**Kick-off: gear-driven BT30 spindle cartridge for a small machining centre**

Our service teams need a milling spindle that they can exchange as one unit and rebuild on the bench. We need 300 a year.

**What it must do**
- Hold BT30 tools (7:24, 31.75 mm at the gauge line). The pull stud has an 11 mm knob, a 7 mm neck and a 45° grip face; its end lies 71.4 mm behind the gauge line.
- Pull the tool in with at least 3 kN, and keep it held with all power off.
- Run at 9,000 rpm, deliver 20 N m, and take 1,300 N sideways at the nose.
- Socket runout at most 0.003 mm; balance G2.5.
- Last 300,000 tool changes between overhauls.

**What the milling head fixes**
- A 90 mm bore, entered from the front. Everything behind the mounting seat must pass through it.
- Six M6 screws on a 102 mm circle and one 5 mm dowel.
- A straight-toothed bevel pinion: 30 teeth, module 1.6 at the heel, 20° pressure angle. Its axis crosses ours at 45°, 196.9 mm behind the seat. It is withdrawn along its own axis while the cartridge is exchanged.
- A floating release cylinder: 8 kN over 10 mm. It pushes on our rear end while its jaws pull on a shoulder of the spindle, and they need 8 mm free ahead of that shoulder.
- Sensors behind the spindle that must tell empty, clamped and released apart.
- Cooling water at 2 bar, oil mist and seal air at 1 bar, and taper-cleaning air at 6 bar through the cylinder. The head carries the rear water seal. Its ports will be drilled to suit us.

**Limits**
- 135 mm across the nose; 105 mm ahead of the seat and 265 mm behind it.
- 15 kg, so that one fitter can handle it.
- It works nose down among chips and coolant splash. The machine's doors guard the nose.

Processes and suppliers are open.

# The design

## What the head and the tool demand

I size for 10,000 rpm, 24 N m and 1,500 N at the nose, which leaves margin over the brief. The bearing pairs' middles stand 116 mm apart, with the gauge line 55 mm ahead of the front one. The side load then puts 1,500 × 55 / 116 = 711 N on the rear pair and 2,211 N on the front pair. The pinion's push, about 0.77 kN at 24 N m and 44 mm behind the rear pair's middle, can add 0.77 × 160 / 116 = 1.1 kN there and 0.3 kN in front.

The release load is larger, at 8 kN. The cylinder floats, so this force can close inside the spindle and never reach the bearings, provided that the spindle offers a shoulder for the jaws.

## A hollow shaft sets the bearing size

The tool clamp has to live inside the shaft, where the 31.5 mm disc springs I choose need a 32 mm bore. That decides most of the layout.

| Choice | Taken | Alternative, and why it loses |
|---|---|---|
| Bearing bore | 50 mm | 40 mm leaves a 4 mm wall round the springs, and 1 mm under a 3 mm key seat |
| Rear bearings | 71910, 72 mm outside | 7010, 80 mm outside, leaves 5 mm of barrel, and less at a cover thread that must let the bearing pass |
| Springs | 30 nests of two discs | 60 single discs, about as long and pulling as hard, would work up to 0.78 of their cone; the nests stop at 0.53 |
| Drive-key screws | in the nose nut | M5 in the shaft's 7.2 mm nose wall leaves about 1 mm on each side |

The front pair is 7010, sitting in the flange where there is room for its 80 mm rings. Its mean diameter times speed is 65 × 10,000 = 650,000 mm/min, which suits oil mist. Both pairs are back to back with 8 mm spacers. The front pair is clamped and locates the shaft. The rear outer rings have 1 mm free at each end, so the shaft can grow.

Taking the shaft as a uniform 50 mm tube with a 22 mm bore, 1,500 N bends the nose by about 0.004 mm, before the bearings' own give.

## Holding the tool without power

The disc stack pushes a drawbar rearward. A gripper on its front end carries four 6 mm balls. In the shaft's 20 mm bore they close to 8 mm, between the stud's 7 mm neck and 11 mm knob. Forward of a 45° ramp they move out into a 24 mm recess and open to 12 mm. When clamped, they stand 1.2 mm past the ramp, backed by plain bore, so the tool's pull can't open them.

The standard curve for a 31.5 × 16.3 × 1.75 mm disc gives these forces, without friction:

| State | Drawbar travel | Force |
|---|---|---|
| Empty | 0 | 2 × 0.85 = 1.7 kN |
| Clamped | 3.5 mm | 2 × 1.74 = 3.5 kN |
| Released | 8 mm | 2 × 2.82 = 5.6 kN |

The cylinder keeps 2.4 kN in hand. At full stroke the drawbar's tip pushes the holder 0.5 mm out of the taper.

The drawbar's weakest section is the thread relief, 8.5 mm outside and 4 mm inside: 3,500 N / 44 mm² = 79 MPa before notch and tightening; fatigue is still to be worked out.

An end ring screwed into the shaft stops the bar, and its 54 mm flange gives the jaws their shoulder. The nut ahead of it ends 10.5 mm away. A collar behind shows the sensors the bar's three positions. It is separate because the end ring must first pass over the bar.

## From pinion to holder

The pinion's 45° axis and a 44-tooth gear give a 27° pitch cone, 70.4 mm across at the heel. A ground shim sets the mesh.

Keys alone would rattle when the cut reverses, so the gear is also shrunk on by 0.009 to 0.027 mm. The loosest fit gives about 6 MPa, worth roughly 40 N m at a friction of 0.12. Two keys back it up.

At the nose, two keys drive the holder, each with 12 N m / 20.25 mm = 593 N. Their slotted feet are screwed to the nose nut. The slots allow 8 mm of travel and the nut's holes are 7.5 mm apart, so their screws can clamp the nut to the keys wherever tightening leaves it.

## Water, oil and air in one barrel

- **Water:** four grooves, 3 mm deep, become a jacket when the head's bore closes them. Flats on alternate sides of the lands lead water from one to the next. The wall beneath is 7 mm.
- **Oil mist:** each pair has its own feed. A groove round the outer spacer supplies four 1 mm jets.
- **Seal air:** it enters a groove round the nose nut and leaves through a 0.25 mm gap. A sump with two drains catches what goes inward.
- **Taper air:** it runs through the drawbar's 4 mm bore.
- **Temperature:** a plugged M10 port in the flange's rim can take a probe for the front bearings.

## Pieces and how they are made

At 300 a year I cut every made piece from bar or tube, so none waits for a die or pattern.

| Pieces | Material | Process and what it asks |
|---|---|---|
| Housing, shaft, gripper | 16MnCr5 | turn, drill, mill, case-harden, grind; straight drillings, wheel run-outs |
| Drive keys | 16MnCr5 | mill, case-harden, grind; rounded slot ends |
| Bevel gear | 31CrMoV9 | turn, five-axis mill, nitride, erode keyways, grind, lap; root room for a small cutter |
| Covers, nuts, end ring, collar | 42CrMo4 | turn, drill, tap; thread and face in one chucking |
| Labyrinth ring, flinger | 42CrMo4 | turn, nitride, grind |
| Gear shim | 42CrMo4 | part off, grind parallel |
| Drawbar | 42CrMo4 | turn, gun-drill, nitride, grind |
| Collar pin | 42CrMo4 | turn, mill ends, grind |
| Spacers, spring seat | 100Cr6 | turn, harden, grind flat |

Bought: matched bearing pairs, disc springs, balls, parallel keys, dowels, screws, plugs, a copper sealing ring and O-rings.

## Building from the nose rearward

1. Fit the front bearings, spacers, labyrinth ring and nose nut to the shaft.
2. Slide the shaft into the housing and screw on the front cover.
3. Fit the rear bearings, rear cover, flinger, shim, keys, warmed gear and gear nut.
4. Press the two dowels into the drawbar, then stack the springs and seat on it. Screwing on the gripper draws them up. Add the end ring, collar and pin, and hold the balls in with grease.
5. Slide this clamp in from the rear and tighten the end ring.
6. Fit the drive keys, balance, run in, and add the jacket O-ring.

## Check against the brief

| Target | Verdict |
|---|---|
| Exchange and rebuild | Six screws and two jacking threads free it; stripping to be tried |
| 300 a year | Nothing waits for a die or pattern; machine hours are still to be worked out |
| BT30 socket and stud | Met: 31.75 mm, 7:24; balls open to 12 mm and close to 8 mm |
| Pull 3 kN, power off | 3.5 kN before friction, which may take 0.5 kN at most; to be worked out and tested |
| 9,000 rpm | Sized for 10,000; heating to be tested |
| 20 N m | Shrink fit carries 24; tooth strength to be worked out, tooth life to be tested |
| 1,300 N at the nose | Sized for 1,500; bearing life to be calculated, total give to be tested |
| Runout 0.003 mm, G2.5 | To be tested, once the socket is finish-ground in its own bearings (a P4 inner ring alone may run out 0.004 mm) and the discs are guided closer (a 0.15 mm shift gives 470 × 0.15 = 70 g mm; G2.5 allows the 6 kg that turn only 14) |
| 300,000 tool changes | Open until the balls' pressure is cut, then to be tested |
| 90 mm bore, screws, dowel | Screws and dowel met, on 102 mm; largest piece behind the barrel is 89.5 mm, but the 90 mm barrel still needs a clearance tolerance |
| Pinion position | Met: cone apex at 288.9 − 92 = 196.9 mm; the shim takes up tolerances |
| Release, 8 kN and 10 mm | Met: 5.6 kN and 8 mm |
| 8 mm for the jaws | Met: 10.5 mm |
| Three sensor positions | Met: collar at 0, 3.5 and 8 mm |
| Fluids | All routed; flow and leakage to be tested |
| 135 mm; 105 and 265 mm | Met: 123 mm, swung over the port's plug; 92 and 238 mm |
| 15 kg | Met: about 12 kg (housing 4.4, shaft 2.9, the rest 4.6) |
| Chips and splash | To be tested |

These weak spots remain:

- The balls touch the stud at four small spots and will bed into it, so studs are wearing parts. Hertz gives some 7,900 MPa there and 5,500 MPa on the shaft's bore; hard steel dents above about 4,200. This stays open until the gripper has broader contacts.
- Straight teeth run at π × 0.0704 × 10,000 / 60 = 37 m/s, which will be loud, needs accurate lapping and is far above usual straight-bevel practice. Before release, the dynamic tooth load must be worked out and the buyer asked about a spiral pair.
- The jaws get a ledge only 1.5 mm wide, so they must close fully round it, which the buyer has yet to confirm.
- A fixed release cylinder would send its 8 kN through the bearings, so this cartridge must never be used with one.
- Pull force needs regular checks, because the nests rub and wear.

design.py (build123d, millimetres) builds the pieces and their assembly, and ends with product, the parts list, where each made piece names the folder of its shop programs. Its other words: bodies: what moves as one, the first standing still; joins: how the copies of a body hold; joints: a tree, each at 0 in the pose drawn; stops: copies that meet at the end of a range; followers: pushed along until they touch; springs: their two ends; order: each copy with the way it comes from, and how far; show: about six seconds of the product at work; stands: false if it is held, hung or bolted down; mounted: what a wall, door or bench holds; part_of: the larger machine; yearly: how many are made in a year; spec: the ratings, loads, sizes and flows of such a product; tolerances: datums, sizes and fits that matter, by piece. Part 1 of 2:

FILE: design.py
from collections import namedtuple
from math import acos, cos, pi, radians, sin, tan

from build123d import *


# A turned outline lists (diameter, z) or (diameter, z, chamfer), from the nose end rearward.
Groove = namedtuple("Groove", "mouth root z width")
Holes = namedtuple("Holes", "places d depth thread thread_depth sink point", defaults=(0, 0, 0, 118))
Bearing = namedtuple("Bearing", "d width edge ball balls jet_angle")
PITCH = {3: 0.5, 4: 0.7, 5: 0.8, 6: 1, 10: 1, 76: 1}  # of the tapped holes and the rear cover
EDGE = 0.5
FINE, RELIEF_W, RELIEF_STEP = 1.5, 3, 2.3  # pitch and relief of the shaft's threads
UNDERCUT_W, UNDERCUT_STEP = 2, 0.6  # wheel run-out at a ground shoulder
SLIDE = 0.02  # play of the drawbar's ground guides
GAP = 0.5  # of the labyrinths


def spaced(count, start=0):
    return [start + 360 * i / count for i in range(count)]


def on_front(circle, z, angles):
    return [Rot(Z=a) * Pos(circle / 2, 0, z) * Rot(X=180) for a in angles]


def on_rear(circle, z, angles):
    return [Rot(Z=a) * Pos(circle / 2, 0, z) for a in angles]


def on_rim(d, z, angles, rise=0):
    """Places on a diameter; a hole from there climbs toward the axis by `rise` degrees."""
    return [Rot(Z=a) * Pos(d / 2, 0, z) * Rot(Y=90 + rise) for a in angles]


def tapped(places, size, thread_depth, depth):
    return Holes(places, size - PITCH[size], depth, size, thread_depth, size + PITCH[size])


# Bearings: two back-to-back pairs, 7010 in front and 71910 in the slim barrel
# Each is bought matched for light preload; spacers ground together keep it, and the fit brings the front pair to 200 N
FRONT_BEARING, REAR_BEARING = Bearing(80, 16, 1, 8.7, 19, 30), Bearing(72, 12, 0.6, 6.35, 25, 40)
BEARING_BORE, SPACER_W, INNER_SPACER_D, ABUTMENT_D = 50, 8, 56, 59
FRONT_PAIR_W, REAR_PAIR_W = (2 * b.width + SPACER_W for b in (FRONT_BEARING, REAR_BEARING))
JOURNAL_D = BEARING_BORE + 0.002  # js4, ground this tight in the measured bores
JOURNAL_LIMITS = [-0.0055, 0.0015]  # js4, counted from JOURNAL_D
FRONT_BORE, FLOAT_BORE = FRONT_BEARING.d, REAR_BEARING.d + 0.01  # JS5 and G5
RING_BORE = BEARING_BORE + 0.03  # of what is clamped with the inner rings
OUTER_SPACER_WALL, MIST_GROOVE_W, MIST_GROOVE_DEPTH, JET_D = 4, 3, 1, 1

NOSE_Z, NOSE_NUT_Z, HOUSING_Z, FRONT_PAIR_Z, REAR_PAIR_Z = 10, 11.5, 32, 45, 165
END_RING_Z, COLLAR_Z, TOP_Z = 258.5, 278.5, 330
HOUSING_TURN, SHAFT_TURN, NOSE_NUT_TURN, GEAR_NUT_TURN, DRAWBAR_TURN = -52, 6.5, 11, 58, 31

# Housing; angles count from the side port
FLANGE_D, FLANGE_L, BARREL_D, HOUSING_L = 116, 60, 90, 173
WAIST_BORE, FRONT_SEAT = 70, FRONT_PAIR_Z + FRONT_PAIR_W - HOUSING_Z
REAR_SEAT = REAR_PAIR_Z - HOUSING_Z - 1  # the rear pair floats
REAR_THREAD, REAR_THREAD_Z = 76, HOUSING_L - 7.5  # takes the rear cover, beyond the bearing seat
BARREL_RELIEF = Groove(REAR_THREAD, REAR_THREAD + UNDERCUT_STEP, REAR_THREAD_Z, 1.5)
JACKET_ROOT, JACKET_START, JACKET_W, JACKET_PITCH = 84, 80.5, 7, 13
JACKET = [Groove(BARREL_D, JACKET_ROOT, JACKET_START + i * JACKET_PITCH, JACKET_W) for i in range(4)]
LAND_W = JACKET_PITCH - JACKET_W
CROSSINGS = [(side, g.z + JACKET_W + LAND_W / 2) for side, g in zip((-1, 1, -1), JACKET)]
JACKET_SPOT = Holes(on_rim(JACKET_ROOT, 111, [-45]), 3, 0.4)
JACKET_SEAL = Groove(BARREL_D, 85.2, 71.5, 4)  # the jacket's other seal sits in the milling head
BARREL_UNDERCUT = Groove(BARREL_D, BARREL_D - UNDERCUT_STEP, FLANGE_L, UNDERCUT_W)
SEAT_UNDERCUTS = [Groove(b.d, b.d + UNDERCUT_STEP, z, UNDERCUT_W) for b, z in ((FRONT_BEARING, FRONT_SEAT - UNDERCUT_W), (REAR_BEARING, REAR_SEAT))]
BOLT_CIRCLE, BOLT_HOLE, BOLT_ANGLES, JACK_ANGLES, COVER_ANGLES = 102, 6.6, spaced(6, 22), spaced(2, 112), (55, 175, 280)
FLANGE_HOLES = Holes(on_front(BOLT_CIRCLE, 0, BOLT_ANGLES + JACK_ANGLES), BOLT_HOLE, FLANGE_L + 1)
FLANGE_MOUTHS = Holes(on_rear(BOLT_CIRCLE, FLANGE_L, BOLT_ANGLES + JACK_ANGLES), BOLT_HOLE, 1, sink=BOLT_HOLE + 2 * EDGE)
LOCATING_HOLE = Holes(on_rear(BOLT_CIRCLE, FLANGE_L, [127]), 5.2, 7, sink=6)  # the head's 5 mm dowel allows one position
COVER_TAPS = tapped(on_front(BOLT_CIRCLE, 0, COVER_ANGLES), 6, 14, 18)
PORT_Z, PORT_FACE_D = 50, FLANGE_D - 2
PORT_FACE = Holes(on_rim(FLANGE_D, PORT_Z, [0]), 15, (FLANGE_D - PORT_FACE_D) / 2, point=180)
PORT = tapped(on_rim(PORT_FACE_D, PORT_Z, [0]), 10, 9.5, 11)  # M10 x 1 well for a bearing temperature probe, depth
DUCT_CIRCLE, DUCT_D, AIR_ANGLE = 100, 3, -11
AIR_DUCT = Holes(on_front(DUCT_CIRCLE, 0, [AIR_ANGLE]), DUCT_D, FLANGE_L + 1)
AIR_SEAL_SEAT = Holes(AIR_DUCT.places, 6.2, 1.2, point=180)
# Oil mist enters at the spacer of each pair, and leaves by return duct, waist vent and rear labyrinth into the head
MIST_ANGLE, MIST_Z, RETURN_ANGLE, RETURN_Z, VENT_Z = 160, FRONT_SEAT - FRONT_PAIR_W / 2, 14, 10, 66
MIST_DUCT = Holes(on_rear(DUCT_CIRCLE, FLANGE_L, [MIST_ANGLE]), DUCT_D, FLANGE_L - MIST_Z)
MIST_CROSS = tapped(on_rim(FLANGE_D, MIST_Z, [MIST_ANGLE]), 4, 6, 19)
MIST_INLET = Holes(on_rim(BARREL_D, REAR_PAIR_Z + REAR_PAIR_W / 2 - HOUSING_Z, [0]), DUCT_D, 10)
RETURN_DUCT = Holes(on_rear(DUCT_CIRCLE, FLANGE_L, [RETURN_ANGLE]), DUCT_D, FLANGE_L - RETURN_Z)
RETURN_CROSS = MIST_CROSS._replace(places=on_rim(FLANGE_D, RETURN_Z, [RETURN_ANGLE]))
WAIST_VENT = Holes(on_rim(BARREL_D, VENT_Z, [180]), 5, 11)
DUCT_MOUTHS = Holes(on_rear(DUCT_CIRCLE, FLANGE_L, [AIR_ANGLE, MIST_ANGLE, RETURN_ANGLE]), DUCT_D, 1, sink=DUCT_D + EDGE)

# Front cover; z = 0 is its joint with the housing
COVER_T, BOSS_D, BOSS_FACE, COVER_BORE, RIM_HOLE_Z = 11, 85, NOSE_Z - HOUSING_Z, 67, -5
SPIGOT_D, SPIGOT_BORE = FRONT_BORE - 0.04, 73
SPIGOT_L = FRONT_PAIR_Z - HOUSING_Z + 0.02  # ground to nip the outer rings by 0.02
SPIGOT_SEAL = Groove(SPIGOT_D, 77.6, 3, 2)
SPIGOT_RETURN = Holes(on_rim(SPIGOT_D, RETURN_Z, [RETURN_ANGLE]), DUCT_D, 5)
# Seal air rises into a sump under the labyrinth ring, and two drains fall from below its floor to the rim
SUMP_FLOOR, DRAIN_OFFSET, DRAIN_FALL, AIR_SLOPE = -3, 2.8, 5, 10
AIR_GROOVE = Groove(COVER_BORE, 70, -15, 8)
BRACKET_CIRCLE, BRACKET_ANGLES = 106, (-59, -22)  # these holes carry the head's coolant pipe
COVER_HOLES = Holes(on_front(BOLT_CIRCLE, -COVER_T, [*BOLT_ANGLES, *COVER_ANGLES]), BOLT_HOLE, COVER_T + 1)
COUNTERBORES = Holes(COVER_HOLES.places, 11, 6.5, sink=11.6, point=180)
JACK_TAPS = tapped(on_front(BOLT_CIRCLE, -COVER_T, JACK_ANGLES), 6, COVER_T + 2, COVER_T + 4)
BRACKET_TAPS = JACK_TAPS._replace(places=on_front(BRACKET_CIRCLE, -COVER_T, BRACKET_ANGLES))
AIR_FEED = Holes(on_rear(DUCT_CIRCLE, 0, [AIR_ANGLE]), DUCT_D, 6.5)
AIR_CROSS = tapped(on_rim(FLANGE_D, RIM_HOLE_Z, [AIR_ANGLE], -AIR_SLOPE), 4, 6, 24.5)
DRAINS = Holes([Pos(FLANGE_D / 2, y, RIM_HOLE_Z) * Rot(Y=90 + DRAIN_FALL) for y in (-DRAIN_OFFSET, DRAIN_OFFSET)], 3.5, 22.5)

# Nose nut, labyrinth ring and drive keys
NOSE_NUT_D, BALANCE_CIRCLE = COVER_BORE - GAP, 57
NOSE_THREAD, NOSE_NUT_L = 48, 20
BALANCE_TAPS = tapped(on_front(BALANCE_CIRCLE, 0, spaced(24)), 5, 10, 13)
BALANCE_ANGLES = (15, 30, 270)
LABYRINTH_Z = NOSE_NUT_Z + NOSE_NUT_L
LABYRINTH_D, LABYRINTH_T, LABYRINTH_L = SPIGOT_BORE - GAP, 8.5, FRONT_PAIR_Z - LABYRINTH_Z
LABYRINTH_GROOVES = [Groove(LABYRINTH_D, 68, z, 2) for z in (1.5, 5)]
DOG_W, DOG_IN, DOG_OUT, DOG_HEEL, DOG_HEEL_H, DOG_LEAD = 15.9, 17.5, 23, 21.5, 1.8, 0.8  # BT30 drive key
FOOT_OUT, FOOT_T, FOOT_R, FOOT_SLOT_L, FOOT_SLOT_W = 32.7, 5, 1.5, 13.5, 5.5
NOSE_SLOT_W, NOSE_SLOT_DEPTH = 16, 3.5

# Rear cover and flinger
REAR_COVER_Z, FLINGER_Z = HOUSING_Z + HOUSING_L, REAR_PAIR_Z + REAR_PAIR_W
REAR_COVER_D, REAR_COVER_T, SEAM_D, SEAM_W, FLINGER_D, FLINGER_T = 89.5, 4, 86, 1, 81.5, 2
REAR_SPIGOT_L = HOUSING_L - REAR_THREAD_Z - GAP
REAR_COVER_RELIEF = Groove(REAR_THREAD, 74.5, -BARREL_RELIEF.width, BARREL_RELIEF.width)
FLINGER_L = REAR_COVER_Z + REAR_COVER_T - FLINGER_Z
FLINGER_FLOOR = REAR_COVER_T - FLINGER_T - GAP
SPANNER_HOLES = Holes(on_rear(68, FLINGER_FLOOR, spaced(2)), 3, 3)  # under the flinger
SHIM_D, SHIM_T = 62, 1  # ground to set the mesh

# Straight bevel gear, its module that of the heel; it takes a 30-tooth pinion at 45 degrees
TEETH, MODULE, CONE, FACE_W, PRESSURE_ANGLE, BACKLASH, ROOT_R = 44, 1.6, 27, 11.5, 20, 0.1, 0.6
CROWN = 0.01  # off each flank at heel and toe
GEAR_Z, GEAR_BORE = FLINGER_Z + FLINGER_L + SHIM_T, JOURNAL_D - 0.02  # shrunk on
GEAR_L, GEAR_HUB_D, GEAR_HUB_L, GEAR_NECK_D, HEEL_Z = 19, 68.5, 6.5, 66, 9.8
PITCH_R = MODULE * TEETH / 2
CONE_L = PITCH_R / sin(radians(CONE))
KEY_W, KEY_L, KEY_SINK, KEYWAY_DEPTH, KEYWAY_L = 5, 12, 3, 2.3, 13  # DIN 6885 B, small to spare hollow shaft and rim
KEYSEAT_L = KEY_L + KEY_W
KEY_PLACES = on_rim(BEARING_BORE - 2 * KEY_SINK, GEAR_Z + KEYWAY_L / 2 - NOSE_Z, spaced(2))

# Gear nut and end ring
GEAR_NUT_Z = GEAR_Z + GEAR_L
GEAR_THREAD, GEAR_NUT_D, GEAR_NUT_L, NUT_NECK_D, NUT_NECK_L, LOCK_Z = 50, 65, 19, 56, 5.5, 12.3
SPANNER_SLOTS, SPANNER_W, SPANNER_DEPTH = 4, 6, 3
LOCK_ANGLES = spaced(6, 15)
LOCK_TAPS = tapped(on_rim(GEAR_NUT_D, LOCK_Z, LOCK_ANGLES), 6, 11, 13)
END_RING_D, END_RING_T = 54, 10
END_THREAD, END_SPIGOT_L = 38, 14.5
LEAD_L, LEAD_STEP = 1.5, 1.1  # 20 degree lead-in for the drawbar's O-rings
END_RING_RELIEF = Groove(END_THREAD, END_THREAD - RELIEF_STEP, -RELIEF_W, RELIEF_W)
END_RING_TAPS = tapped(on_rim(END_RING_D, 5.5, spaced(6)), 4, 6, 8.5)
DOWEL_D, DOWEL_L, DOWEL_SINK, DOWEL_SLOT_W = 4, 8, 5.5, 4.1  # two dowels in the spigot's slots key the drawbar

# Shaft; z = 0 is the gauge line of the BT30 socket
SHAFT_L = END_RING_Z - NOSE_Z
GAUGE_D, TAPER, SOCKET_L, MOUTH_EDGE = 31.75, 7 / 24, 50, 1.3
EASED_FROM, EASED_TO, EASED_BY = 13, 29, 0.1  # the socket bears at its two ends
RECESS_D, RECESS_Z, RAMP_Z, GUIDE_BORE, SEAT_Z, SPRING_BORE, HEAD_BORE = 24, 52, 60.5, 20, 100, 32, 35
RAMP_L = (RECESS_D - GUIDE_BORE) / 2
SEAL_LEAD_IN = [(GUIDE_BORE, SEAT_Z - 2), (GUIDE_BORE + 1.3, SEAT_Z)]
JOURNAL_Z, FRONT_SHOULDER, REAR_SHOULDER = LABYRINTH_Z + 1 - NOSE_Z, FRONT_PAIR_Z + FRONT_PAIR_W - NOSE_Z, REAR_PAIR_Z - NOSE_Z
NOSE_RELIEF = Groove(NOSE_THREAD, NOSE_THREAD - RELIEF_STEP, JOURNAL_Z - RELIEF_W, RELIEF_W)
GEAR_RELIEF = Groove(JOURNAL_D, GEAR_THREAD - RELIEF_STEP, GEAR_NUT_Z - NOSE_Z - RELIEF_W, RELIEF_W)
END_RELIEF = Groove(END_THREAD, END_THREAD + UNDERCUT_STEP, SHAFT_L - END_SPIGOT_L - RELIEF_W, RELIEF_W)
JOURNAL_UNDERCUTS = [Groove(JOURNAL_D, BEARING_BORE - UNDERCUT_STEP, z, UNDERCUT_W) for z in (FRONT_SHOULDER - UNDERCUT_W, REAR_SHOULDER)]

# Ball gripper for the BT30 pull stud
STROKE, TAKE_UP, EJECT = 8, 3.5, 0.5  # a clamped tool holds the drawbar TAKE_UP off its rear stop
STUD_END, STUD_GRIP = 71.4, 63.7  # the stud's end and the gripping balls, from the gauge line
BALL_D, BALL_Z, BALL_ANGLES = 6, 5.5, spaced(4)
GRIPPER_D, GRIPPER_L, KNOB_BORE, KNOB_DEPTH, PILOT_D, PILOT_Z, STEM_THREAD = GUIDE_BORE - SLIDE, 37.5, 11.3, 18, 12, 31, 10
GRIPPER_Z = NOSE_Z + STUD_GRIP + TAKE_UP - BALL_Z
KNOB_LEAD = 1.7  # catches a stud that lies against the socket's throat
LIP_PLAY = 0.3  # of a ball, from the guide bore inward to its spherical seat
BALL_SEAT_CIRCLE = GUIDE_BORE - BALL_D - 2 * LIP_PLAY
BALL_HOLES = Holes(on_rim(GRIPPER_D, BALL_Z, BALL_ANGLES), BALL_D + 0.1, (GRIPPER_D - BALL_SEAT_CIRCLE) / 2)
FLATS, FLATS_L = 17, 8  # for a spanner
GRIPPER_LOCK_Z = (PILOT_Z + GRIPPER_L) / 2
GRIPPER_LOCK = tapped(on_rim(GRIPPER_D, GRIPPER_LOCK_Z, [0]), 3, 5.5, 7)
GRIPPER_SEAL = Groove(GRIPPER_D, 16.8, 20, 2.7)

# Disc springs DIN 2093 A 31.5, nested in twos: 1.7 kN empty, 3.5 kN on the stud, 5.6 kN released
NESTS, DISC_D, DISC_BORE, DISC_T, DISC_CONE, PRELOAD = 30, 31.5, 16.3, 1.75, 0.7, 0.15
NEST_FREE = 2 * DISC_T + DISC_CONE
NEST_FITTED = NEST_FREE - PRELOAD * DISC_CONE
ROD_D = 16  # guides every disc, and passes through their seat
SEAT_D, SEAT_BORE, SEAT_T = SPRING_BORE - 0.2, DISC_BORE, 3  # its thickness is ground to set the pull
STACK_Z, STACK_L = NOSE_Z + SEAT_Z + SEAT_T, NESTS * NEST_FITTED
STOP_Z = STACK_Z + STACK_L - STROKE - NOSE_Z  # the shaft's shoulder on which the drawbar's head ends its stroke

# Drawbar and its collar
DRAWBAR_Z = NOSE_Z + STUD_END - EJECT + STROKE
DRAWBAR_L, TAIL_Z = TOP_Z - DRAWBAR_Z, COLLAR_Z - DRAWBAR_Z
NECK_BORE, COLLAR_BORE = 30, 28
NECK_D, TAIL_D = NECK_BORE - 0.2, COLLAR_BORE - 0.03  # the neck runs clear; head and gripper guide the bar
STEM_D, HEAD_D, AIRWAY_D = PILOT_D - SLIDE, HEAD_BORE - SLIDE, 4
STEM_Z = GRIPPER_Z + PILOT_Z + EDGE - DRAWBAR_Z
ROD_Z = GRIPPER_Z + GRIPPER_L - DRAWBAR_Z  # the gripper is tightened against this shoulder
HEAD_Z = STACK_Z + STACK_L - DRAWBAR_Z  # the springs press here
NECK_Z = END_RING_Z - END_SPIGOT_L - DRAWBAR_Z  # stops on the end ring
NECK_END = TAIL_Z - 0.4  # clear of the collar, which its pin alone places
STEM_RELIEF = Groove(STEM_THREAD, 8.5, STEM_Z - 2, 2)
NECK_WIPER = Groove(NECK_D, 26.8, END_RING_Z + END_RING_T - EDGE - DRAWBAR_Z, 2.7)  # in the end ring once a tool is held
NECK_SEAL = NECK_WIPER._replace(z=NECK_WIPER.z - 4.2)  # in the end ring over the whole stroke
DOWEL_Z = END_RING_Z + END_RING_RELIEF.z - DOWEL_D / 2 - 0.3 - DRAWBAR_Z
DOWEL_HOLES = Holes(on_rim(NECK_D, DOWEL_Z, spaced(2)), DOWEL_D, DOWEL_SINK + 1)
TOMMY_HOLES = Holes(on_rim(NECK_D, TAIL_Z + 2.5, spaced(2)), 10, 6)
COLLAR_D, COLLAR_T, COLLAR_HUB_D, COLLAR_L, PIN_HOLE, PIN_D, PIN_Z = 64, 8, 46, 28, 15, 15.03, 17
BLEND_D, BLEND_L = COLLAR_BORE + 0.6, 0.8  # the hub runs up into the tail
COLLAR_TAPS = tapped(on_rim(COLLAR_D, COLLAR_T / 2, spaced(8)), 4, 8, 11)
COLLAR_PIN_HOLE = Holes(on_rim(COLLAR_HUB_D, PIN_Z, [0]), PIN_HOLE, COLLAR_HUB_D + 2)
TAIL_PIN_HOLE = Holes(on_rim(TAIL_D, TAIL_Z + PIN_Z, [0]), PIN_HOLE, TAIL_D + 2)
PIN_LEAD_D, PIN_LEAD_L = PIN_HOLE - EDGE, 3  # a cone at each end draws the two holes into line
PIN_WAIST = Groove(PIN_D, 8.5, -3, 6)  # the taper's air passes round it


def sleeve(d, z0, z1, edge=EDGE):
    return [(d, z0, edge), (d, z1, edge)]


def socket_d(z):
    return GAUGE_D - TAPER * z


def cone_point(height, along=0):
    """(diameter, z) of the gear, `along` its face from a point `height` over the pitch cone at the heel."""
    height *= 1 - along / CONE_L
    s, c = sin(radians(CONE)), cos(radians(CONE))
    return 2 * (PITCH_R + height * c - along * s), HEEL_Z + height * s + along * c


HEEL, TOE = cone_point(MODULE), cone_point(MODULE, FACE_W)
GEAR_NECK_TOP = HEEL[1] - (HEEL[0] - GEAR_NECK_D) / 2 * tan(radians(CONE))
GEAR_FACE_D = TOE[0] - 2 * (TOE[1] - GEAR_L) / tan(radians(CONE))

# Turned outlines: outside, inside
HOUSING = (
    [*sleeve(FLANGE_D, 0, FLANGE_L), (BARREL_D, FLANGE_L), (BARREL_D, HOUSING_L, 1)],
    [(FRONT_BORE, 0, 1), (FRONT_BORE, FRONT_SEAT), *sleeve(WAIST_BORE, FRONT_SEAT, REAR_SEAT),
     (FLOAT_BORE, REAR_SEAT), (FLOAT_BORE, REAR_THREAD_Z, EDGE), (REAR_THREAD, REAR_THREAD_Z), (REAR_THREAD, HOUSING_L, EDGE)])
FRONT_COVER = (
    [(BOSS_D, BOSS_FACE, 1), (BOSS_D, -COVER_T), *sleeve(FLANGE_D, -COVER_T, 0), (SPIGOT_D, 0), (SPIGOT_D, SPIGOT_L, EDGE)],
    [*sleeve(COVER_BORE, BOSS_FACE, SUMP_FLOOR, 0.3), (SPIGOT_BORE, SUMP_FLOOR), (SPIGOT_BORE, SPIGOT_L, EDGE)])
SHAFT = (
    [(NOSE_THREAD, 0, 1), (NOSE_THREAD, JOURNAL_Z), (JOURNAL_D, JOURNAL_Z, EDGE), (JOURNAL_D, FRONT_SHOULDER),
     *sleeve(ABUTMENT_D, FRONT_SHOULDER, REAR_SHOULDER), (JOURNAL_D, REAR_SHOULDER), (JOURNAL_D, GEAR_RELIEF.z),
     (GEAR_THREAD, GEAR_RELIEF.z + RELIEF_W), (GEAR_THREAD, SHAFT_L, 1)],
    [(GAUGE_D, 0, MOUTH_EDGE), (socket_d(EASED_FROM), EASED_FROM),
     *[(socket_d(z) + EASED_BY, z) for z in (EASED_FROM + 1.5, EASED_TO - EDGE)], (socket_d(EASED_TO), EASED_TO),
     (socket_d(SOCKET_L), SOCKET_L), (socket_d(SOCKET_L), RECESS_Z), (RECESS_D, RECESS_Z), (RECESS_D, RAMP_Z),
     (GUIDE_BORE, RAMP_Z + RAMP_L), *SEAL_LEAD_IN, (SPRING_BORE, SEAT_Z), (SPRING_BORE, STOP_Z, 0.3),
     (HEAD_BORE, STOP_Z), (HEAD_BORE, END_RELIEF.z, 0.3), (END_THREAD, END_RELIEF.z), (END_THREAD, SHAFT_L, EDGE)])
NOSE_NUT = sleeve(NOSE_NUT_D, 0, NOSE_NUT_L), sleeve(NOSE_THREAD, 0, NOSE_NUT_L)
LABYRINTH_RING = (
    [*sleeve(LABYRINTH_D, 0, LABYRINTH_T), (ABUTMENT_D, LABYRINTH_T), (ABUTMENT_D, LABYRINTH_L, EDGE)],
    sleeve(RING_BORE, 0, LABYRINTH_L))
INNER_SPACER = sleeve(INNER_SPACER_D, 0, SPACER_W, 0.2), sleeve(RING_BORE, 0, SPACER_W, 0.2)
GEAR_SHIM = [(SHIM_D, 0), (SHIM_D, SHIM_T)], [(RING_BORE, 0), (RING_BORE, SHIM_T)]
REAR_COVER = (
    [(REAR_THREAD, -REAR_SPIGOT_L, 0.7), (REAR_THREAD, 0), (SEAM_D, 0), (SEAM_D, SEAM_W),
     *sleeve(REAR_COVER_D, SEAM_W, REAR_COVER_T, 0.3)],
    [*sleeve(ABUTMENT_D + GAP, -REAR_SPIGOT_L, FLINGER_FLOOR), (FLINGER_D + GAP, FLINGER_FLOOR), (FLINGER_D + GAP, REAR_COVER_T, 0.3)])
FLINGER = (
    [(ABUTMENT_D, 0, EDGE), (ABUTMENT_D, FLINGER_L - FLINGER_T), *sleeve(FLINGER_D, FLINGER_L - FLINGER_T, FLINGER_L, 0.3)],
    sleeve(RING_BORE, 0, FLINGER_L))
BEVEL_GEAR = (
    [(GEAR_HUB_D, 0, EDGE), (GEAR_HUB_D, GEAR_HUB_L - 1), (GEAR_NECK_D, GEAR_HUB_L + 1), (GEAR_NECK_D, GEAR_NECK_TOP),
     (*HEEL, 0.4), TOE, (GEAR_FACE_D, GEAR_L)],
    sleeve(GEAR_BORE, 0, GEAR_L))
GEAR_NUT = (
    [(NUT_NECK_D, 0, EDGE), (NUT_NECK_D, NUT_NECK_L), *sleeve(GEAR_NUT_D, NUT_NECK_L, GEAR_NUT_L)],
    sleeve(GEAR_THREAD, 0, GEAR_NUT_L))
END_RING = (
    [(END_THREAD, -END_SPIGOT_L, 1), (END_THREAD, 0), *sleeve(END_RING_D, 0, END_RING_T)],
    [(NECK_BORE, -END_SPIGOT_L, 0.8), (NECK_BORE, END_RING_T - LEAD_L), (NECK_BORE + LEAD_STEP, END_RING_T, EDGE)])
GRIPPER = (
    sleeve(GRIPPER_D, 0, GRIPPER_L),
    [(KNOB_BORE, 0, KNOB_LEAD), (KNOB_BORE, KNOB_DEPTH), (STEM_THREAD, KNOB_DEPTH), (STEM_THREAD, PILOT_Z),
     (PILOT_D, PILOT_Z), (PILOT_D, GRIPPER_L, EDGE)])
SPRING_SEAT = sleeve(SEAT_D, 0, SEAT_T, 0.1), sleeve(SEAT_BORE, 0, SEAT_T, 0.3)
DRAWBAR = (
    [(STEM_THREAD, 0, 0.7), (STEM_THREAD, STEM_Z), (STEM_D, STEM_Z, 0.3), (STEM_D, ROD_Z), (ROD_D, ROD_Z, EDGE), (ROD_D, HEAD_Z),
     *sleeve(HEAD_D, HEAD_Z, NECK_Z, 0.2), (NECK_D, NECK_Z), (NECK_D, NECK_END, 0.2), (TAIL_D, NECK_END), (TAIL_D, DRAWBAR_L, 1)],
    sleeve(AIRWAY_D, 0, DRAWBAR_L))
COLLAR = (
    [*sleeve(COLLAR_D, 0, COLLAR_T), (COLLAR_HUB_D, COLLAR_T), (COLLAR_HUB_D, COLLAR_L, EDGE),
     (BLEND_D + 2 * BLEND_L, COLLAR_L), (BLEND_D, COLLAR_L + BLEND_L)],
    [(COLLAR_BORE, 0, 0.3), (COLLAR_BORE, COLLAR_L + BLEND_L)])


def oil_spacer(bearing):
    """Outline, mist groove and jets of an outer spacer; two jets aim under the cage of each bearing."""
    d, root = bearing.d - 0.1, bearing.d - 2 * MIST_GROOVE_DEPTH
    outline = sleeve(d, 0, SPACER_W), sleeve(bearing.d - 2 * OUTER_SPACER_WALL, 0, SPACER_W, 0.2)
    jets = [p for way in (1, -1) for p in on_rim(root, SPACER_W / 2, spaced(2, 45 * way), way * bearing.jet_angle)]
    return outline, Groove(d, root, (SPACER_W - MIST_GROOVE_W) / 2, MIST_GROOVE_W), Holes(jets, JET_D, 5)


def half_section(outside, inside):
    corners = [*outside, *reversed(inside)]
    with BuildSketch(Plane.XZ) as sketch:
        Polygon(*[(d / 2, z) for d, z, *_ in corners], align=None)
        for d, z, *edge in corners:
            if edge:
                chamfer(sketch.vertices().sort_by_distance((d / 2, z))[0], edge[0])
    return sketch.sketch


def solid_section(*outside):
    return half_section(outside, [(0, z) for d, z, *_ in (outside[0], outside[-1]) if d])


def cut_grooves(*grooves):
    for mouth, root, z, width in grooves:
        low, high = sorted((mouth, root))
        revolve(half_section([(high, z), (high, z + width)], [(low, z), (low, z + width)]), Axis.Z, mode=Mode.SUBTRACT)


def point_length(holes):
    return holes.d / 2 * tan(radians(90 - holes.point / 2))


def cut_holes(*patterns):
    for holes in patterns:
        mouth = holes.thread or holes.d
        outline = [(0, -holes.depth - point_length(holes)), (holes.d, -holes.depth)]
        if holes.thread:
            outline += [(holes.d, -holes.thread_depth), (mouth, -holes.thread_depth)]
        if holes.sink:
            outline += [(mouth, (mouth - holes.sink) / 2)]
        drill = revolve(solid_section(*outline, (holes.sink or mouth, 0), (holes.sink or mouth, 1)), Axis.Z, mode=Mode.PRIVATE)
        with Locations(*holes.places):
            add(drill, mode=Mode.SUBTRACT)


def cut_hex_socket(z, across, depth):
    with BuildSketch(Plane.XY.offset(z)) as socket:
        RegularPolygon(across / 2, 6, major_radius=False)
    extrude(socket.sketch, -depth, mode=Mode.SUBTRACT)


def make_housing():
    with BuildPart() as housing:
        revolve(half_section(*HOUSING), Axis.Z)
        cut_grooves(*JACKET, JACKET_SEAL, BARREL_UNDERCUT, BARREL_RELIEF, *SEAT_UNDERCUTS)
        with Locations(*[(side * BARREL_D / 2, 0, z) for side, z in CROSSINGS]):  # flats lead the water on
            Box(BARREL_D - JACKET_ROOT, BARREL_D, LAND_W, mode=Mode.SUBTRACT)
        cut_holes(FLANGE_HOLES, FLANGE_MOUTHS, LOCATING_HOLE, COVER_TAPS, PORT_FACE, PORT, AIR_DUCT, AIR_SEAL_SEAT)
        cut_holes(MIST_DUCT, MIST_CROSS, MIST_INLET, RETURN_DUCT, RETURN_CROSS, WAIST_VENT, DUCT_MOUTHS, JACKET_SPOT)
    return housing.part


def make_front_cover():
    with BuildPart() as cover:
        revolve(half_section(*FRONT_COVER), Axis.Z)
        cut_grooves(SPIGOT_SEAL, AIR_GROOVE)
        cut_holes(COVER_HOLES, COUNTERBORES, JACK_TAPS, BRACKET_TAPS, AIR_FEED, AIR_CROSS, DRAINS, SPIGOT_RETURN)
    return cover.part


def make_shaft():
    with BuildPart() as shaft:
        revolve(half_section(*SHAFT), Axis.Z)
        cut_grooves(NOSE_RELIEF, GEAR_RELIEF, END_RELIEF, *JOURNAL_UNDERCUTS)
        Box(BEARING_BORE, NOSE_SLOT_W, 2 * NOSE_SLOT_DEPTH, mode=Mode.SUBTRACT)
        with BuildSketch(*KEY_PLACES):
            SlotOverall(KEYSEAT_L, KEY_W)
        extrude(amount=KEY_W, mode=Mode.SUBTRACT)
    return shaft.part


def make_nose_nut():
    with BuildPart() as nut:
        revolve(half_section(*NOSE_NUT), Axis.Z)
        cut_holes(BALANCE_TAPS)
    return nut.part


def make_drive_key():
    """Its slotted foot spans one hole pitch, so it clamps to the nose nut at any angle and keeps it from turning."""
    with BuildPart() as key:
        with BuildSketch(Plane.XZ):
            Polygon((DOG_IN, -NOSE_NUT_Z), (DOG_OUT, -NOSE_NUT_Z), (DOG_OUT, -FOOT_T), (FOOT_OUT, -FOOT_T), (FOOT_OUT, 0),
                    (DOG_HEEL, 0), (DOG_HEEL, DOG_HEEL_H), (DOG_IN, DOG_HEEL_H), align=None)
            fillet([vertices().sort_by_distance(root)[0] for root in ((DOG_OUT, -FOOT_T), (DOG_HEEL, 0))], EDGE)
        extrude(amount=DOG_W / 2, both=True)
        Cylinder(FOOT_OUT, 2 * NOSE_NUT_Z, rotation=(0, 0, 180), mode=Mode.INTERSECT)  # its end follows the cover's bore
        fillet(key.edges().filter_by(Axis.Z).group_by(Axis.X)[-1], FOOT_R)
        chamfer(key.edges().filter_by(Axis.X).group_by(Axis.Z)[0], DOG_LEAD)
        with BuildSketch():
            with Locations((BALANCE_CIRCLE / 2, 0)):
                SlotOverall(FOOT_SLOT_L, FOOT_SLOT_W, rotation=90)
        extrude(amount=-FOOT_T, mode=Mode.SUBTRACT)
    return key.part


def make_labyrinth_ring():
    with BuildPart() as ring:
        revolve(half_section(*LABYRINTH_RING), Axis.Z)
        cut_grooves(*LABYRINTH_GROOVES)
    return ring.part


def make_inner_spacer():
    with BuildPart() as spacer:
        revolve(half_section(*INNER_SPACER), Axis.Z)
    return spacer.part


def make_outer_spacer(bearing=FRONT_BEARING):
    outline, groove, jets = oil_spacer(bearing)
    with BuildPart() as spacer:
        revolve(half_section(*outline), Axis.Z)
        cut_grooves(groove)
        cut_holes(jets)
    return spacer.part


def make_rear_outer_spacer():
    return make_outer_spacer(REAR_BEARING)


def make_rear_cover():
    with BuildPart() as cover:
        revolve(half_section(*REAR_COVER), Axis.Z)
        cut_grooves(REAR_COVER_RELIEF)
        cut_holes(SPANNER_HOLES)
    return cover.part


def make_gear_shim():
    with BuildPart() as shim:
        revolve(half_section(*GEAR_SHIM), Axis.Z)
    return shim.part


def make_flinger():
    with BuildPart() as flinger:
        revolve(half_section(*FLINGER), Axis.Z)
    return flinger.part


def tooth_gap(along):
    """The gap of the equivalent spur gear, square to the pitch cone, `along` the face from the heel."""
    size = 1 - along / CONE_L
    radius, pressure = PITCH_R / cos(radians(CONE)), radians(PRESSURE_ANGLE)
    width = (pi * MODULE + BACKLASH) / 2 + 2 * CROWN * (2 * along / FACE_W - 1) ** 2
    flank = []
    for r in [radius + 1.25 * MODULE * i / 3 for i in range(-3, 4)]:
        roll = acos(radius * cos(pressure) / r)
        half = width / (2 * radius) + (tan(roll) - roll) - (tan(pressure) - pressure)
        flank.append((size * (r * cos(half) - radius), size * r * sin(half)))
    other = [(x, -y) for x, y in flank]
    d, z = cone_point(0, along)
    with BuildSketch(Pos(d / 2, 0, z) * Rot(Y=-CONE)) as gap:
        with BuildLine():
            Spline(*flank)
            Spline(*other)
            Line(flank[0], other[0])
            Line(flank[-1], other[-1])
        make_face()
        fillet(gap.vertices().group_by(Axis.X)[0], size * ROOT_R)
    return gap.sketch


def make_bevel_gear():
    with BuildPart() as gear:
        revolve(half_section(*BEVEL_GEAR), Axis.Z)
        gap = loft([tooth_gap(along) for along in (-EDGE, FACE_W / 2, FACE_W + EDGE)], mode=Mode.PRIVATE)
        with PolarLocations(0, TEETH):
            add(gap, mode=Mode.SUBTRACT)
        Box(BEARING_BORE + 2 * KEYWAY_DEPTH, KEY_W, 2 * KEYWAY_L, mode=Mode.SUBTRACT)
    return gear.part


def make_gear_nut():
    with BuildPart() as nut:
        revolve(half_section(*GEAR_NUT), Axis.Z)
        with BuildSketch():
            with PolarLocations(GEAR_NUT_D / 2, SPANNER_SLOTS):
                Rectangle(2 * SPANNER_DEPTH, SPANNER_W)
        extrude(amount=GEAR_NUT_L, mode=Mode.SUBTRACT)
        cut_holes(LOCK_TAPS)
    return nut.part


def make_end_ring():
    with BuildPart() as ring:
        revolve(half_section(*END_RING), Axis.Z)
        cut_grooves(END_RING_RELIEF)
        cut_holes(END_RING_TAPS)
        with BuildSketch(Plane.XY.offset(END_RING_RELIEF.z)):
            Rectangle(END_RING_D, DOWEL_SLOT_W)
        extrude(amount=-END_SPIGOT_L, mode=Mode.SUBTRACT)
    return ring.part


def make_gripper():
    with BuildPart() as gripper:
        revolve(half_section(*GRIPPER), Axis.Z)
        cut_grooves(GRIPPER_SEAL)
        cut_holes(BALL_HOLES, GRIPPER_LOCK)
        with Locations(*on_rim(BALL_SEAT_CIRCLE, BALL_Z, BALL_ANGLES)):
            Sphere(BALL_D / 2, mode=Mode.SUBTRACT)
        with BuildSketch(*on_rim(FLATS, GRIPPER_L, spaced(2, 90))):
            Rectangle(2 * FLATS_L, GRIPPER_D)
        extrude(amount=GRIPPER_D - FLATS, mode=Mode.SUBTRACT)
    return gripper.part


def make_spring_seat():
    with BuildPart() as seat:
        revolve(half_section(*SPRING_SEAT), Axis.Z)
    return seat.part


def make_drawbar():
    with BuildPart() as bar:
        revolve(half_section(*DRAWBAR), Axis.Z)
        cut_grooves(STEM_RELIEF, NECK_SEAL, NECK_WIPER)
        cut_holes(DOWEL_HOLES, TOMMY_HOLES, TAIL_PIN_HOLE)
    return bar.part


def make_collar():
    with BuildPart() as collar:
        revolve(half_section(*COLLAR), Axis.Z)
        cut_holes(COLLAR_TAPS, COLLAR_PIN_HOLE)
    return collar.part


def make_collar_pin():
    with BuildPart() as pin:
        end = COLLAR_HUB_D / 2
        revolve(solid_section((PIN_LEAD_D, -end), (PIN_D, PIN_LEAD_L - end), (PIN_D, end - PIN_LEAD_L), (PIN_LEAD_D, end)), Axis.Z)
        with BuildSketch(Plane.YZ):  # its ends are flush with the collar's hub
            Circle(COLLAR_HUB_D / 2)
        extrude(amount=PIN_D, both=True, mode=Mode.INTERSECT)
        cut_grooves(PIN_WAIST)
    return pin.part


# Bought parts
def make_bearing_outer_ring(bearing=FRONT_BEARING):
    """Its thick face, the back, lies on z = 0."""
    race, width = (BEARING_BORE + bearing.d) / 2, bearing.width
    back, front = race + 0.4 * bearing.ball, race + 0.94 * bearing.ball
    with BuildPart() as ring:
        inside = [(back, 0), (back, width / 2), (front, width / 2), (front, width)]
        revolve(half_section(sleeve(bearing.d, 0, width, bearing.edge), inside), Axis.Z)
        with Locations((0, 0, width / 2)):
            Torus(race / 2, 0.52 * bearing.ball, mode=Mode.SUBTRACT)
    return ring.part


def make_bearing_inner_ring(bearing=FRONT_BEARING):
    race, width = (BEARING_BORE + bearing.d) / 2, bearing.width
    land, cage = race - 0.6 * bearing.ball, 0.24 * bearing.ball
    with BuildPart() as ring:
        revolve(half_section([(land, 0), (land, width)], sleeve(BEARING_BORE, 0, width, bearing.edge)), Axis.Z)
        revolve(half_section(*[[(d, 1), (d, width - 1)] for d in (race + cage, race - cage)]), Axis.Z)
        with Locations(*on_rear(race, width / 2, spaced(bearing.balls, 10))):
            Sphere(bearing.ball / 2)
    return ring.part


def make_rear_bearing_outer_ring():
    return make_bearing_outer_ring(REAR_BEARING)


def make_rear_bearing_inner_ring():
    return make_bearing_inner_ring(REAR_BEARING)


def make_disc_stack():
    outside, inside = [], []
    rise = NEST_FITTED - 2 * DISC_T
    for z in [i * NEST_FITTED for i in range(0, NESTS, 2)]:
        middle, top = z + NEST_FITTED, z + 2 * NEST_FITTED
        outside += [(DISC_D, middle - rise), (DISC_BORE + 1, middle), (DISC_D, middle + rise)]
        inside += [(DISC_BORE, z + rise), (DISC_BORE, top - rise), (DISC_D - 1, top)]
    with BuildPart() as stack:
        revolve(half_section([(DISC_D, 0), *outside, (DISC_D, STACK_L)], [(DISC_D - 1, 0), *inside]), Axis.Z)
    return stack.part


def make_cap_screw(d, length, head, socket):
    with BuildPart() as screw:
        revolve(solid_section((d, -length, 0.6), (d, 0), (head, 0), (head, d, EDGE)), Axis.Z)
        cut_hex_socket(d, socket, 0.55 * d)
    return screw.part


def make_set_screw(d, length):
    with BuildPart() as screw:
        revolve(solid_section((d, -length, 0.12 * d), (d, 0)), Axis.Z)
        cut_hex_socket(0, d / 2, 0.4 * length)
    return screw.part


def make_lock_screw():
    with BuildPart() as screw:
        revolve(solid_section((2.9, 0), (2.9, 1.4), *sleeve(6, 1.4, 6, 0.6)), Axis.Z)
        cut_hex_socket(6, 3, 2)
    return screw.part


def make_port_plug():
    """DIN 908 M10 x 1."""
    with BuildPart() as plug:
        revolve(solid_section((10, -8, 0.7), (10, -1.5), (8.4, -1.5), (8.4, 0), (14, 0), (14, 3, EDGE)), Axis.Z)
        cut_hex_socket(3, 5, 5)
    return plug.part


def make_washer(bore, d, thickness):
    with BuildPart() as washer:
        with BuildSketch():
            Circle(d / 2)
            Circle(bore / 2, mode=Mode.SUBTRACT)
        extrude(amount=thickness)
    return washer.part


def make_parallel_key():
    with BuildPart() as key:
        with BuildSketch():
            Rectangle(KEY_L, KEY_W)
        extrude(amount=KEY_W)
        chamfer(key.edges().filter_by(Axis.X), 0.3)
    return key.part


def make_dowel():
    with BuildPart() as dowel:
        revolve(solid_section(*sleeve(DOWEL_D + 0.01, 0, DOWEL_L, 0.3)), Axis.Z)  # m6
    return dowel.part


def make_o_ring(bore, cord):
    with BuildPart() as ring:
        Torus((bore + cord) / 2, cord / 2)
    return ring.part


def make_ball():
    with BuildPart() as ball:
        Sphere(BALL_D / 2)
    return ball.part


def at(z, turn=0):
    return Pos(Z=z) * Rot(Z=turn)


def in_groove(groove):
    return Pos(Z=groove.z + groove.width / 2)

if __name__ == "__main__":
    housing, shaft = at(HOUSING_Z, HOUSING_TURN), at(NOSE_Z, SHAFT_TURN)
    nose_nut, gear_nut = at(NOSE_NUT_Z, NOSE_NUT_TURN), at(GEAR_NUT_Z, GEAR_NUT_TURN)
    drawbar, gripper = at(DRAWBAR_Z, DRAWBAR_TURN), at(GRIPPER_Z, DRAWBAR_TURN)
    front, rear = at(FRONT_PAIR_Z + FRONT_BEARING.width), at(REAR_PAIR_Z + REAR_BEARING.width)
    back_to_back = Rot(X=180), at(SPACER_W)
    sunk = at(-EDGE)
    assembly = Compound(children=[
        housing * make_housing(),  # Housing-1
        housing * make_front_cover(),  # Front cover-1
        at(REAR_COVER_Z) * make_rear_cover(),  # Rear cover-1
        *[housing * p * make_cap_screw(6, 16, 10, 5) for p in on_front(BOLT_CIRCLE, COUNTERBORES.depth - COVER_T, COVER_ANGLES)],  # Cover screw
        housing * PORT.places[0] * make_washer(10.2, 13.5, 1),  # Sealing ring-1
        housing * PORT.places[0] * at(1) * make_port_plug(),  # Port plug-1
        *[housing * h.places[0] * sunk * make_set_screw(4, 4) for h in (RETURN_CROSS, AIR_CROSS, MIST_CROSS)],  # Duct plug
        housing * in_groove(JACKET_SEAL) * make_o_ring(85, 3),  # Jacket O-ring-1
        housing * in_groove(SPIGOT_SEAL) * make_o_ring(77.5, 1.5),  # Cover O-ring-1
        housing * AIR_DUCT.places[0] * at(-AIR_SEAL_SEAT.depth / 2) * make_o_ring(3, 1.5),  # Air O-ring-1
        *[front * p * make_bearing_outer_ring() for p in back_to_back],  # Bearing outer ring
        *[front * p * make_bearing_inner_ring() for p in back_to_back],  # Bearing inner ring
        *[rear * p * make_rear_bearing_outer_ring() for p in back_to_back],  # Rear bearing outer ring
        *[rear * p * make_rear_bearing_inner_ring() for p in back_to_back],  # Rear bearing inner ring
        front * make_outer_spacer(),  # Outer spacer-1
        rear * make_rear_outer_spacer(),  # Rear outer spacer-1
        *[p * make_inner_spacer() for p in (front, rear)],  # Inner spacer
        shaft * make_shaft(),  # Shaft-1
        at(LABYRINTH_Z) * make_labyrinth_ring(),  # Labyrinth ring-1
        nose_nut * make_nose_nut(),  # Nose nut-1
        *[nose_nut * p * sunk * make_set_screw(5, 6) for p in on_front(BALANCE_CIRCLE, 0, BALANCE_ANGLES)],  # Balance screw
        *[at(NOSE_NUT_Z, a) * make_drive_key() for a in spaced(2, SHAFT_TURN)],  # Drive key
        *[nose_nut * p * make_cap_screw(5, 12, 8.5, 4) for p in on_front(BALANCE_CIRCLE, -FOOT_T, spaced(2))],  # Key screw
        at(FLINGER_Z) * make_flinger(),  # Flinger-1
        at(GEAR_Z - SHIM_T) * make_gear_shim(),  # Gear shim-1
        *[shaft * p * make_parallel_key() for p in KEY_PLACES],  # Parallel key
        at(GEAR_Z, SHAFT_TURN) * make_bevel_gear(),  # Bevel gear-1
        gear_nut * make_gear_nut(),  # Gear nut-1
        *[gear_nut * p * make_lock_screw() for p in on_rim(GEAR_THREAD, LOCK_Z, LOCK_ANGLES[::2])],  # Lock screw
        at(END_RING_Z, DRAWBAR_TURN) * make_end_ring(),  # End ring-1
        at(STACK_Z - SEAT_T) * make_spring_seat(),  # Spring seat-1
        at(STACK_Z) * make_disc_stack(),  # Disc spring stack-1
        drawbar * make_drawbar(),  # Drawbar-1
        *[drawbar * p * at(-DOWEL_SINK) * make_dowel() for p in DOWEL_HOLES.places],  # Drawbar dowel
        *[drawbar * in_groove(g) * make_o_ring(g.root, 2) for g in (NECK_SEAL, NECK_WIPER)],  # Drawbar O-ring
        gripper * make_gripper(),  # Gripper-1
        gripper * in_groove(GRIPPER_SEAL) * make_o_ring(16.5, 2),  # Gripper O-ring-1
        gripper * on_rim(STEM_D, GRIPPER_LOCK_Z, [0])[0] * at(3) * make_set_screw(3, 3),  # Gripper screw-1
        *[gripper * p * make_ball() for p in on_rim(GUIDE_BORE - BALL_D, BALL_Z, BALL_ANGLES)],  # Ball
        at(COLLAR_Z, DRAWBAR_TURN) * make_collar(),  # Collar-1
        at(COLLAR_Z + PIN_Z, DRAWBAR_TURN) * Rot(Y=90) * make_collar_pin(),  # Collar pin-1
    ])


def copies(name, count):
    return [f"{name}-{i + 1}" for i in range(count)]


def outward(angle):
    return [cos(radians(angle)), sin(radians(angle)), 0]


def out_of(holes):
    return list(Plane(Rot(Z=HOUSING_TURN) * holes.places[0]).z_dir)


def put(way, travel, *names):
    return {"put": list(names), "from": way, "travel": travel}


def put_bearing(way, travel, name, number):
    return put(way, travel, f"{name} inner ring-{number}", f"{name} outer ring-{number}")


def made(folder, material, *threads, finish="bright steel"):
    listed = [{"male": male, "d": d, "pitch": PITCH.get(d, FINE), "from": [0, 0, z0], "to": [0, 0, z1]} for male, d, z0, z1 in threads]
    return {"folder": folder, "material": material, "finish": finish, "threads": listed}


def o_ring(size):
    return {"bought": f"ORING {size}", "material": "rubber FKM", "finish": "black rubber"}


def matched(number, bearing, preload, grams):
    name = f"angular contact bearing {number}, {BEARING_BORE} x {bearing.d} x {bearing.width}, 15 deg, P4"
    return {"bought": f"{name}, of a matched DB pair, light preload {preload} N", "material": BEARING_STEEL, "finish": "ground steel", "grams": grams}


def held(d, z, size, **more):
    return {"at": [0, d / 2, z], "size": size, **more}


def inside_mouth(holes, depth=1):
    return list((at(HOUSING_Z, HOUSING_TURN) * holes.places[0] * at(-depth)).position)


CASE_STEEL, ALLOY_STEEL, BEARING_STEEL = "case-hardening steel 16MnCr5", "alloy steel 42CrMo4", "bearing steel 100Cr6"
GEAR_STEEL = "nitriding steel 31CrMoV9"
FRONT, REAR = [0, 0, -1], [0, 0, 1]
NOSE_GAP, REAR_GAP = ([(d + GAP / 2) / 2, 0, z] for d, z in ((NOSE_NUT_D, NOSE_NUT_Z + 1), (FLINGER_D, FLINGER_Z + FLINGER_L - 1)))
INNER_RINGS = copies("Bearing inner ring", 2) + copies("Rear bearing inner ring", 2)
BALL_WAYS = {i + 1: outward(DRAWBAR_TURN + a) for i, a in enumerate(BALL_ANGLES)}

product = {
    "name": "Gear-driven BT30 spindle cartridge",
    "yearly": 300,
    "part_of": "milling head of a machining centre",
    "stands": False,
    "mounted": ["Housing-1"],
    "pieces": {
        "Housing": made("housing", CASE_STEEL, (False, REAR_THREAD, REAR_THREAD_Z + BARREL_RELIEF.width, HOUSING_L), finish="ground steel"),
        "Front cover": made("front_cover", ALLOY_STEEL),
        "Rear cover": made("rear_cover", ALLOY_STEEL, (True, REAR_THREAD, -REAR_SPIGOT_L, REAR_COVER_RELIEF.z)),
        "Shaft": made("shaft", CASE_STEEL, (True, NOSE_THREAD, 0, NOSE_RELIEF.z), (True, GEAR_THREAD, GEAR_RELIEF.z + RELIEF_W, SHAFT_L),
                      (False, END_THREAD, END_RELIEF.z + RELIEF_W, SHAFT_L)),
        "Nose nut": made("nose_nut", ALLOY_STEEL, (False, NOSE_THREAD, 0, NOSE_NUT_L)),
        "Drive key": made("drive_key", CASE_STEEL, finish="steel"),
        "Labyrinth ring": made("labyrinth_ring", ALLOY_STEEL),
        "Inner spacer": made("inner_spacer", BEARING_STEEL),
        "Outer spacer": made("outer_spacer", BEARING_STEEL),
        "Rear outer spacer": made("rear_outer_spacer", BEARING_STEEL),
        "Flinger": made("flinger", ALLOY_STEEL),
        "Gear shim": made("gear_shim", ALLOY_STEEL),
        "Bevel gear": made("bevel_gear", GEAR_STEEL, finish="steel"),
        "Gear nut": made("gear_nut", ALLOY_STEEL, (False, GEAR_THREAD, 0, GEAR_NUT_L)),
        "End ring": made("end_ring", ALLOY_STEEL, (True, END_THREAD, -END_SPIGOT_L, -RELIEF_W), finish="steel"),
        "Spring seat": made("spring_seat", BEARING_STEEL),
        "Drawbar": made("drawbar", ALLOY_STEEL, (True, STEM_THREAD, 0, STEM_RELIEF.z), finish="ground steel"),
        "Gripper": made("gripper", CASE_STEEL, (False, STEM_THREAD, KNOB_DEPTH, PILOT_Z)),
        "Collar": made("collar", ALLOY_STEEL),
        "Collar pin": made("collar_pin", ALLOY_STEEL),
        "Bearing outer ring": matched(7010, FRONT_BEARING, 118, 117),
        "Bearing inner ring": matched(7010, FRONT_BEARING, 118, 143),
        "Rear bearing outer ring": matched(71910, REAR_BEARING, 70, 60),
        "Rear bearing inner ring": matched(71910, REAR_BEARING, 70, 72),
        "Disc spring stack": {"bought": f"load-matched stack of {NESTS} x 2 disc springs DIN 2093 A, 31.5 x 16.3 x 1.75, free length {NESTS * NEST_FREE:.0f} mm",
                              "material": "spring steel 51CrV4", "finish": "blackened steel", "grams": 470},
        "Ball": {"bought": "BALL 6"},
        "Parallel key": {"bought": "parallel key DIN6885 B 5 x 5 x 12, steel C45", "material": "steel C45", "finish": "bright steel", "grams": 2.3},
        "Drawbar dowel": {"bought": "ISO2338 4x8"},
        "Cover screw": {"bought": "ISO4762 M6x16", "finish": "blackened steel"},
        "Key screw": {"bought": "ISO4762 M5x12", "finish": "blackened steel"},
        "Balance screw": {"bought": "ISO4026 M5x6"},
        "Duct plug": {"bought": "ISO4026 M4x4", "finish": "blackened steel"},
        "Gripper screw": {"bought": "ISO4026 M3x3"},
        "Lock screw": {"bought": "set screw with brass tip M6 x 6, socket 3", "material": "steel, 45H", "finish": "blackened steel", "grams": 0.8,
                       "threads": [{"male": True, "d": 6, "pitch": 1, "from": [0, 0, 1.4], "to": [0, 0, 6]}]},
        "Port plug": {"bought": "screw plug DIN908 M10x1, steel, hexagon socket 5", "material": "mild steel S235", "finish": "zinc steel", "grams": 7.3,
                      "threads": [{"male": True, "d": 10, "pitch": 1, "from": [0, 0, -1.5], "to": [0, 0, -8]}]},
        "Sealing ring": {"bought": "flat sealing ring DIN 7603 10 x 13.5 x 1, copper, for M10", "material": "copper", "finish": "copper", "grams": 0.55},
        "Jacket O-ring": o_ring("85x3"),
        "Cover O-ring": o_ring("77.5x1.5"),
        "Air O-ring": o_ring("3x1.5"),
        "Drawbar O-ring": o_ring("26x2"),  # 90 Shore and stretched 3 %, so it keeps to its groove at top speed
        "Gripper O-ring": o_ring("16.5x2"),
    },
    "tolerances": {
        "Shaft": {"datums": [[0, INNER_SPACER_D / 2, FRONT_SHOULDER], [0, JOURNAL_D / 2, FRONT_SHOULDER - FRONT_PAIR_W / 2]],
                  "features": [held(JOURNAL_D, FRONT_SHOULDER - FRONT_PAIR_W / 2, JOURNAL_LIMITS),
                               held(JOURNAL_D, REAR_SHOULDER + REAR_PAIR_W / 2, JOURNAL_LIMITS),
                               held(GUIDE_BORE, STUD_END, "H6", position=0.02)]},
        "Housing": {"features": [held(FRONT_BORE, MIST_Z, "JS5"), held(FLOAT_BORE, REAR_SEAT + REAR_PAIR_W / 2, "H5")]},
        "Bevel gear": {"features": [held(GEAR_BORE, GEAR_L / 2, "JS5")]},
    },
    "bodies": {
        "housing": ["Housing-1"],
        "spindle": ["Shaft-1", "Labyrinth ring-1", "Nose nut-1", "Flinger-1", "Gear shim-1", "Bevel gear-1", "Gear nut-1", "End ring-1",
                    "Spring seat-1", "Disc spring stack-1", *INNER_RINGS, *copies("Inner spacer", 2),
                    *copies("Balance screw", 3), *copies("Drive key", 2), *copies("Key screw", 2), *copies("Parallel key", 2),
                    *copies("Lock screw", 3)],
        "drawbar": ["Drawbar-1", "Gripper-1", "Gripper O-ring-1", "Gripper screw-1", "Collar-1", "Collar pin-1",
                    *copies("Drawbar O-ring", 2), *copies("Drawbar dowel", 2)],
        **{f"ball {i}": [f"Ball-{i}"] for i in BALL_WAYS},
    },
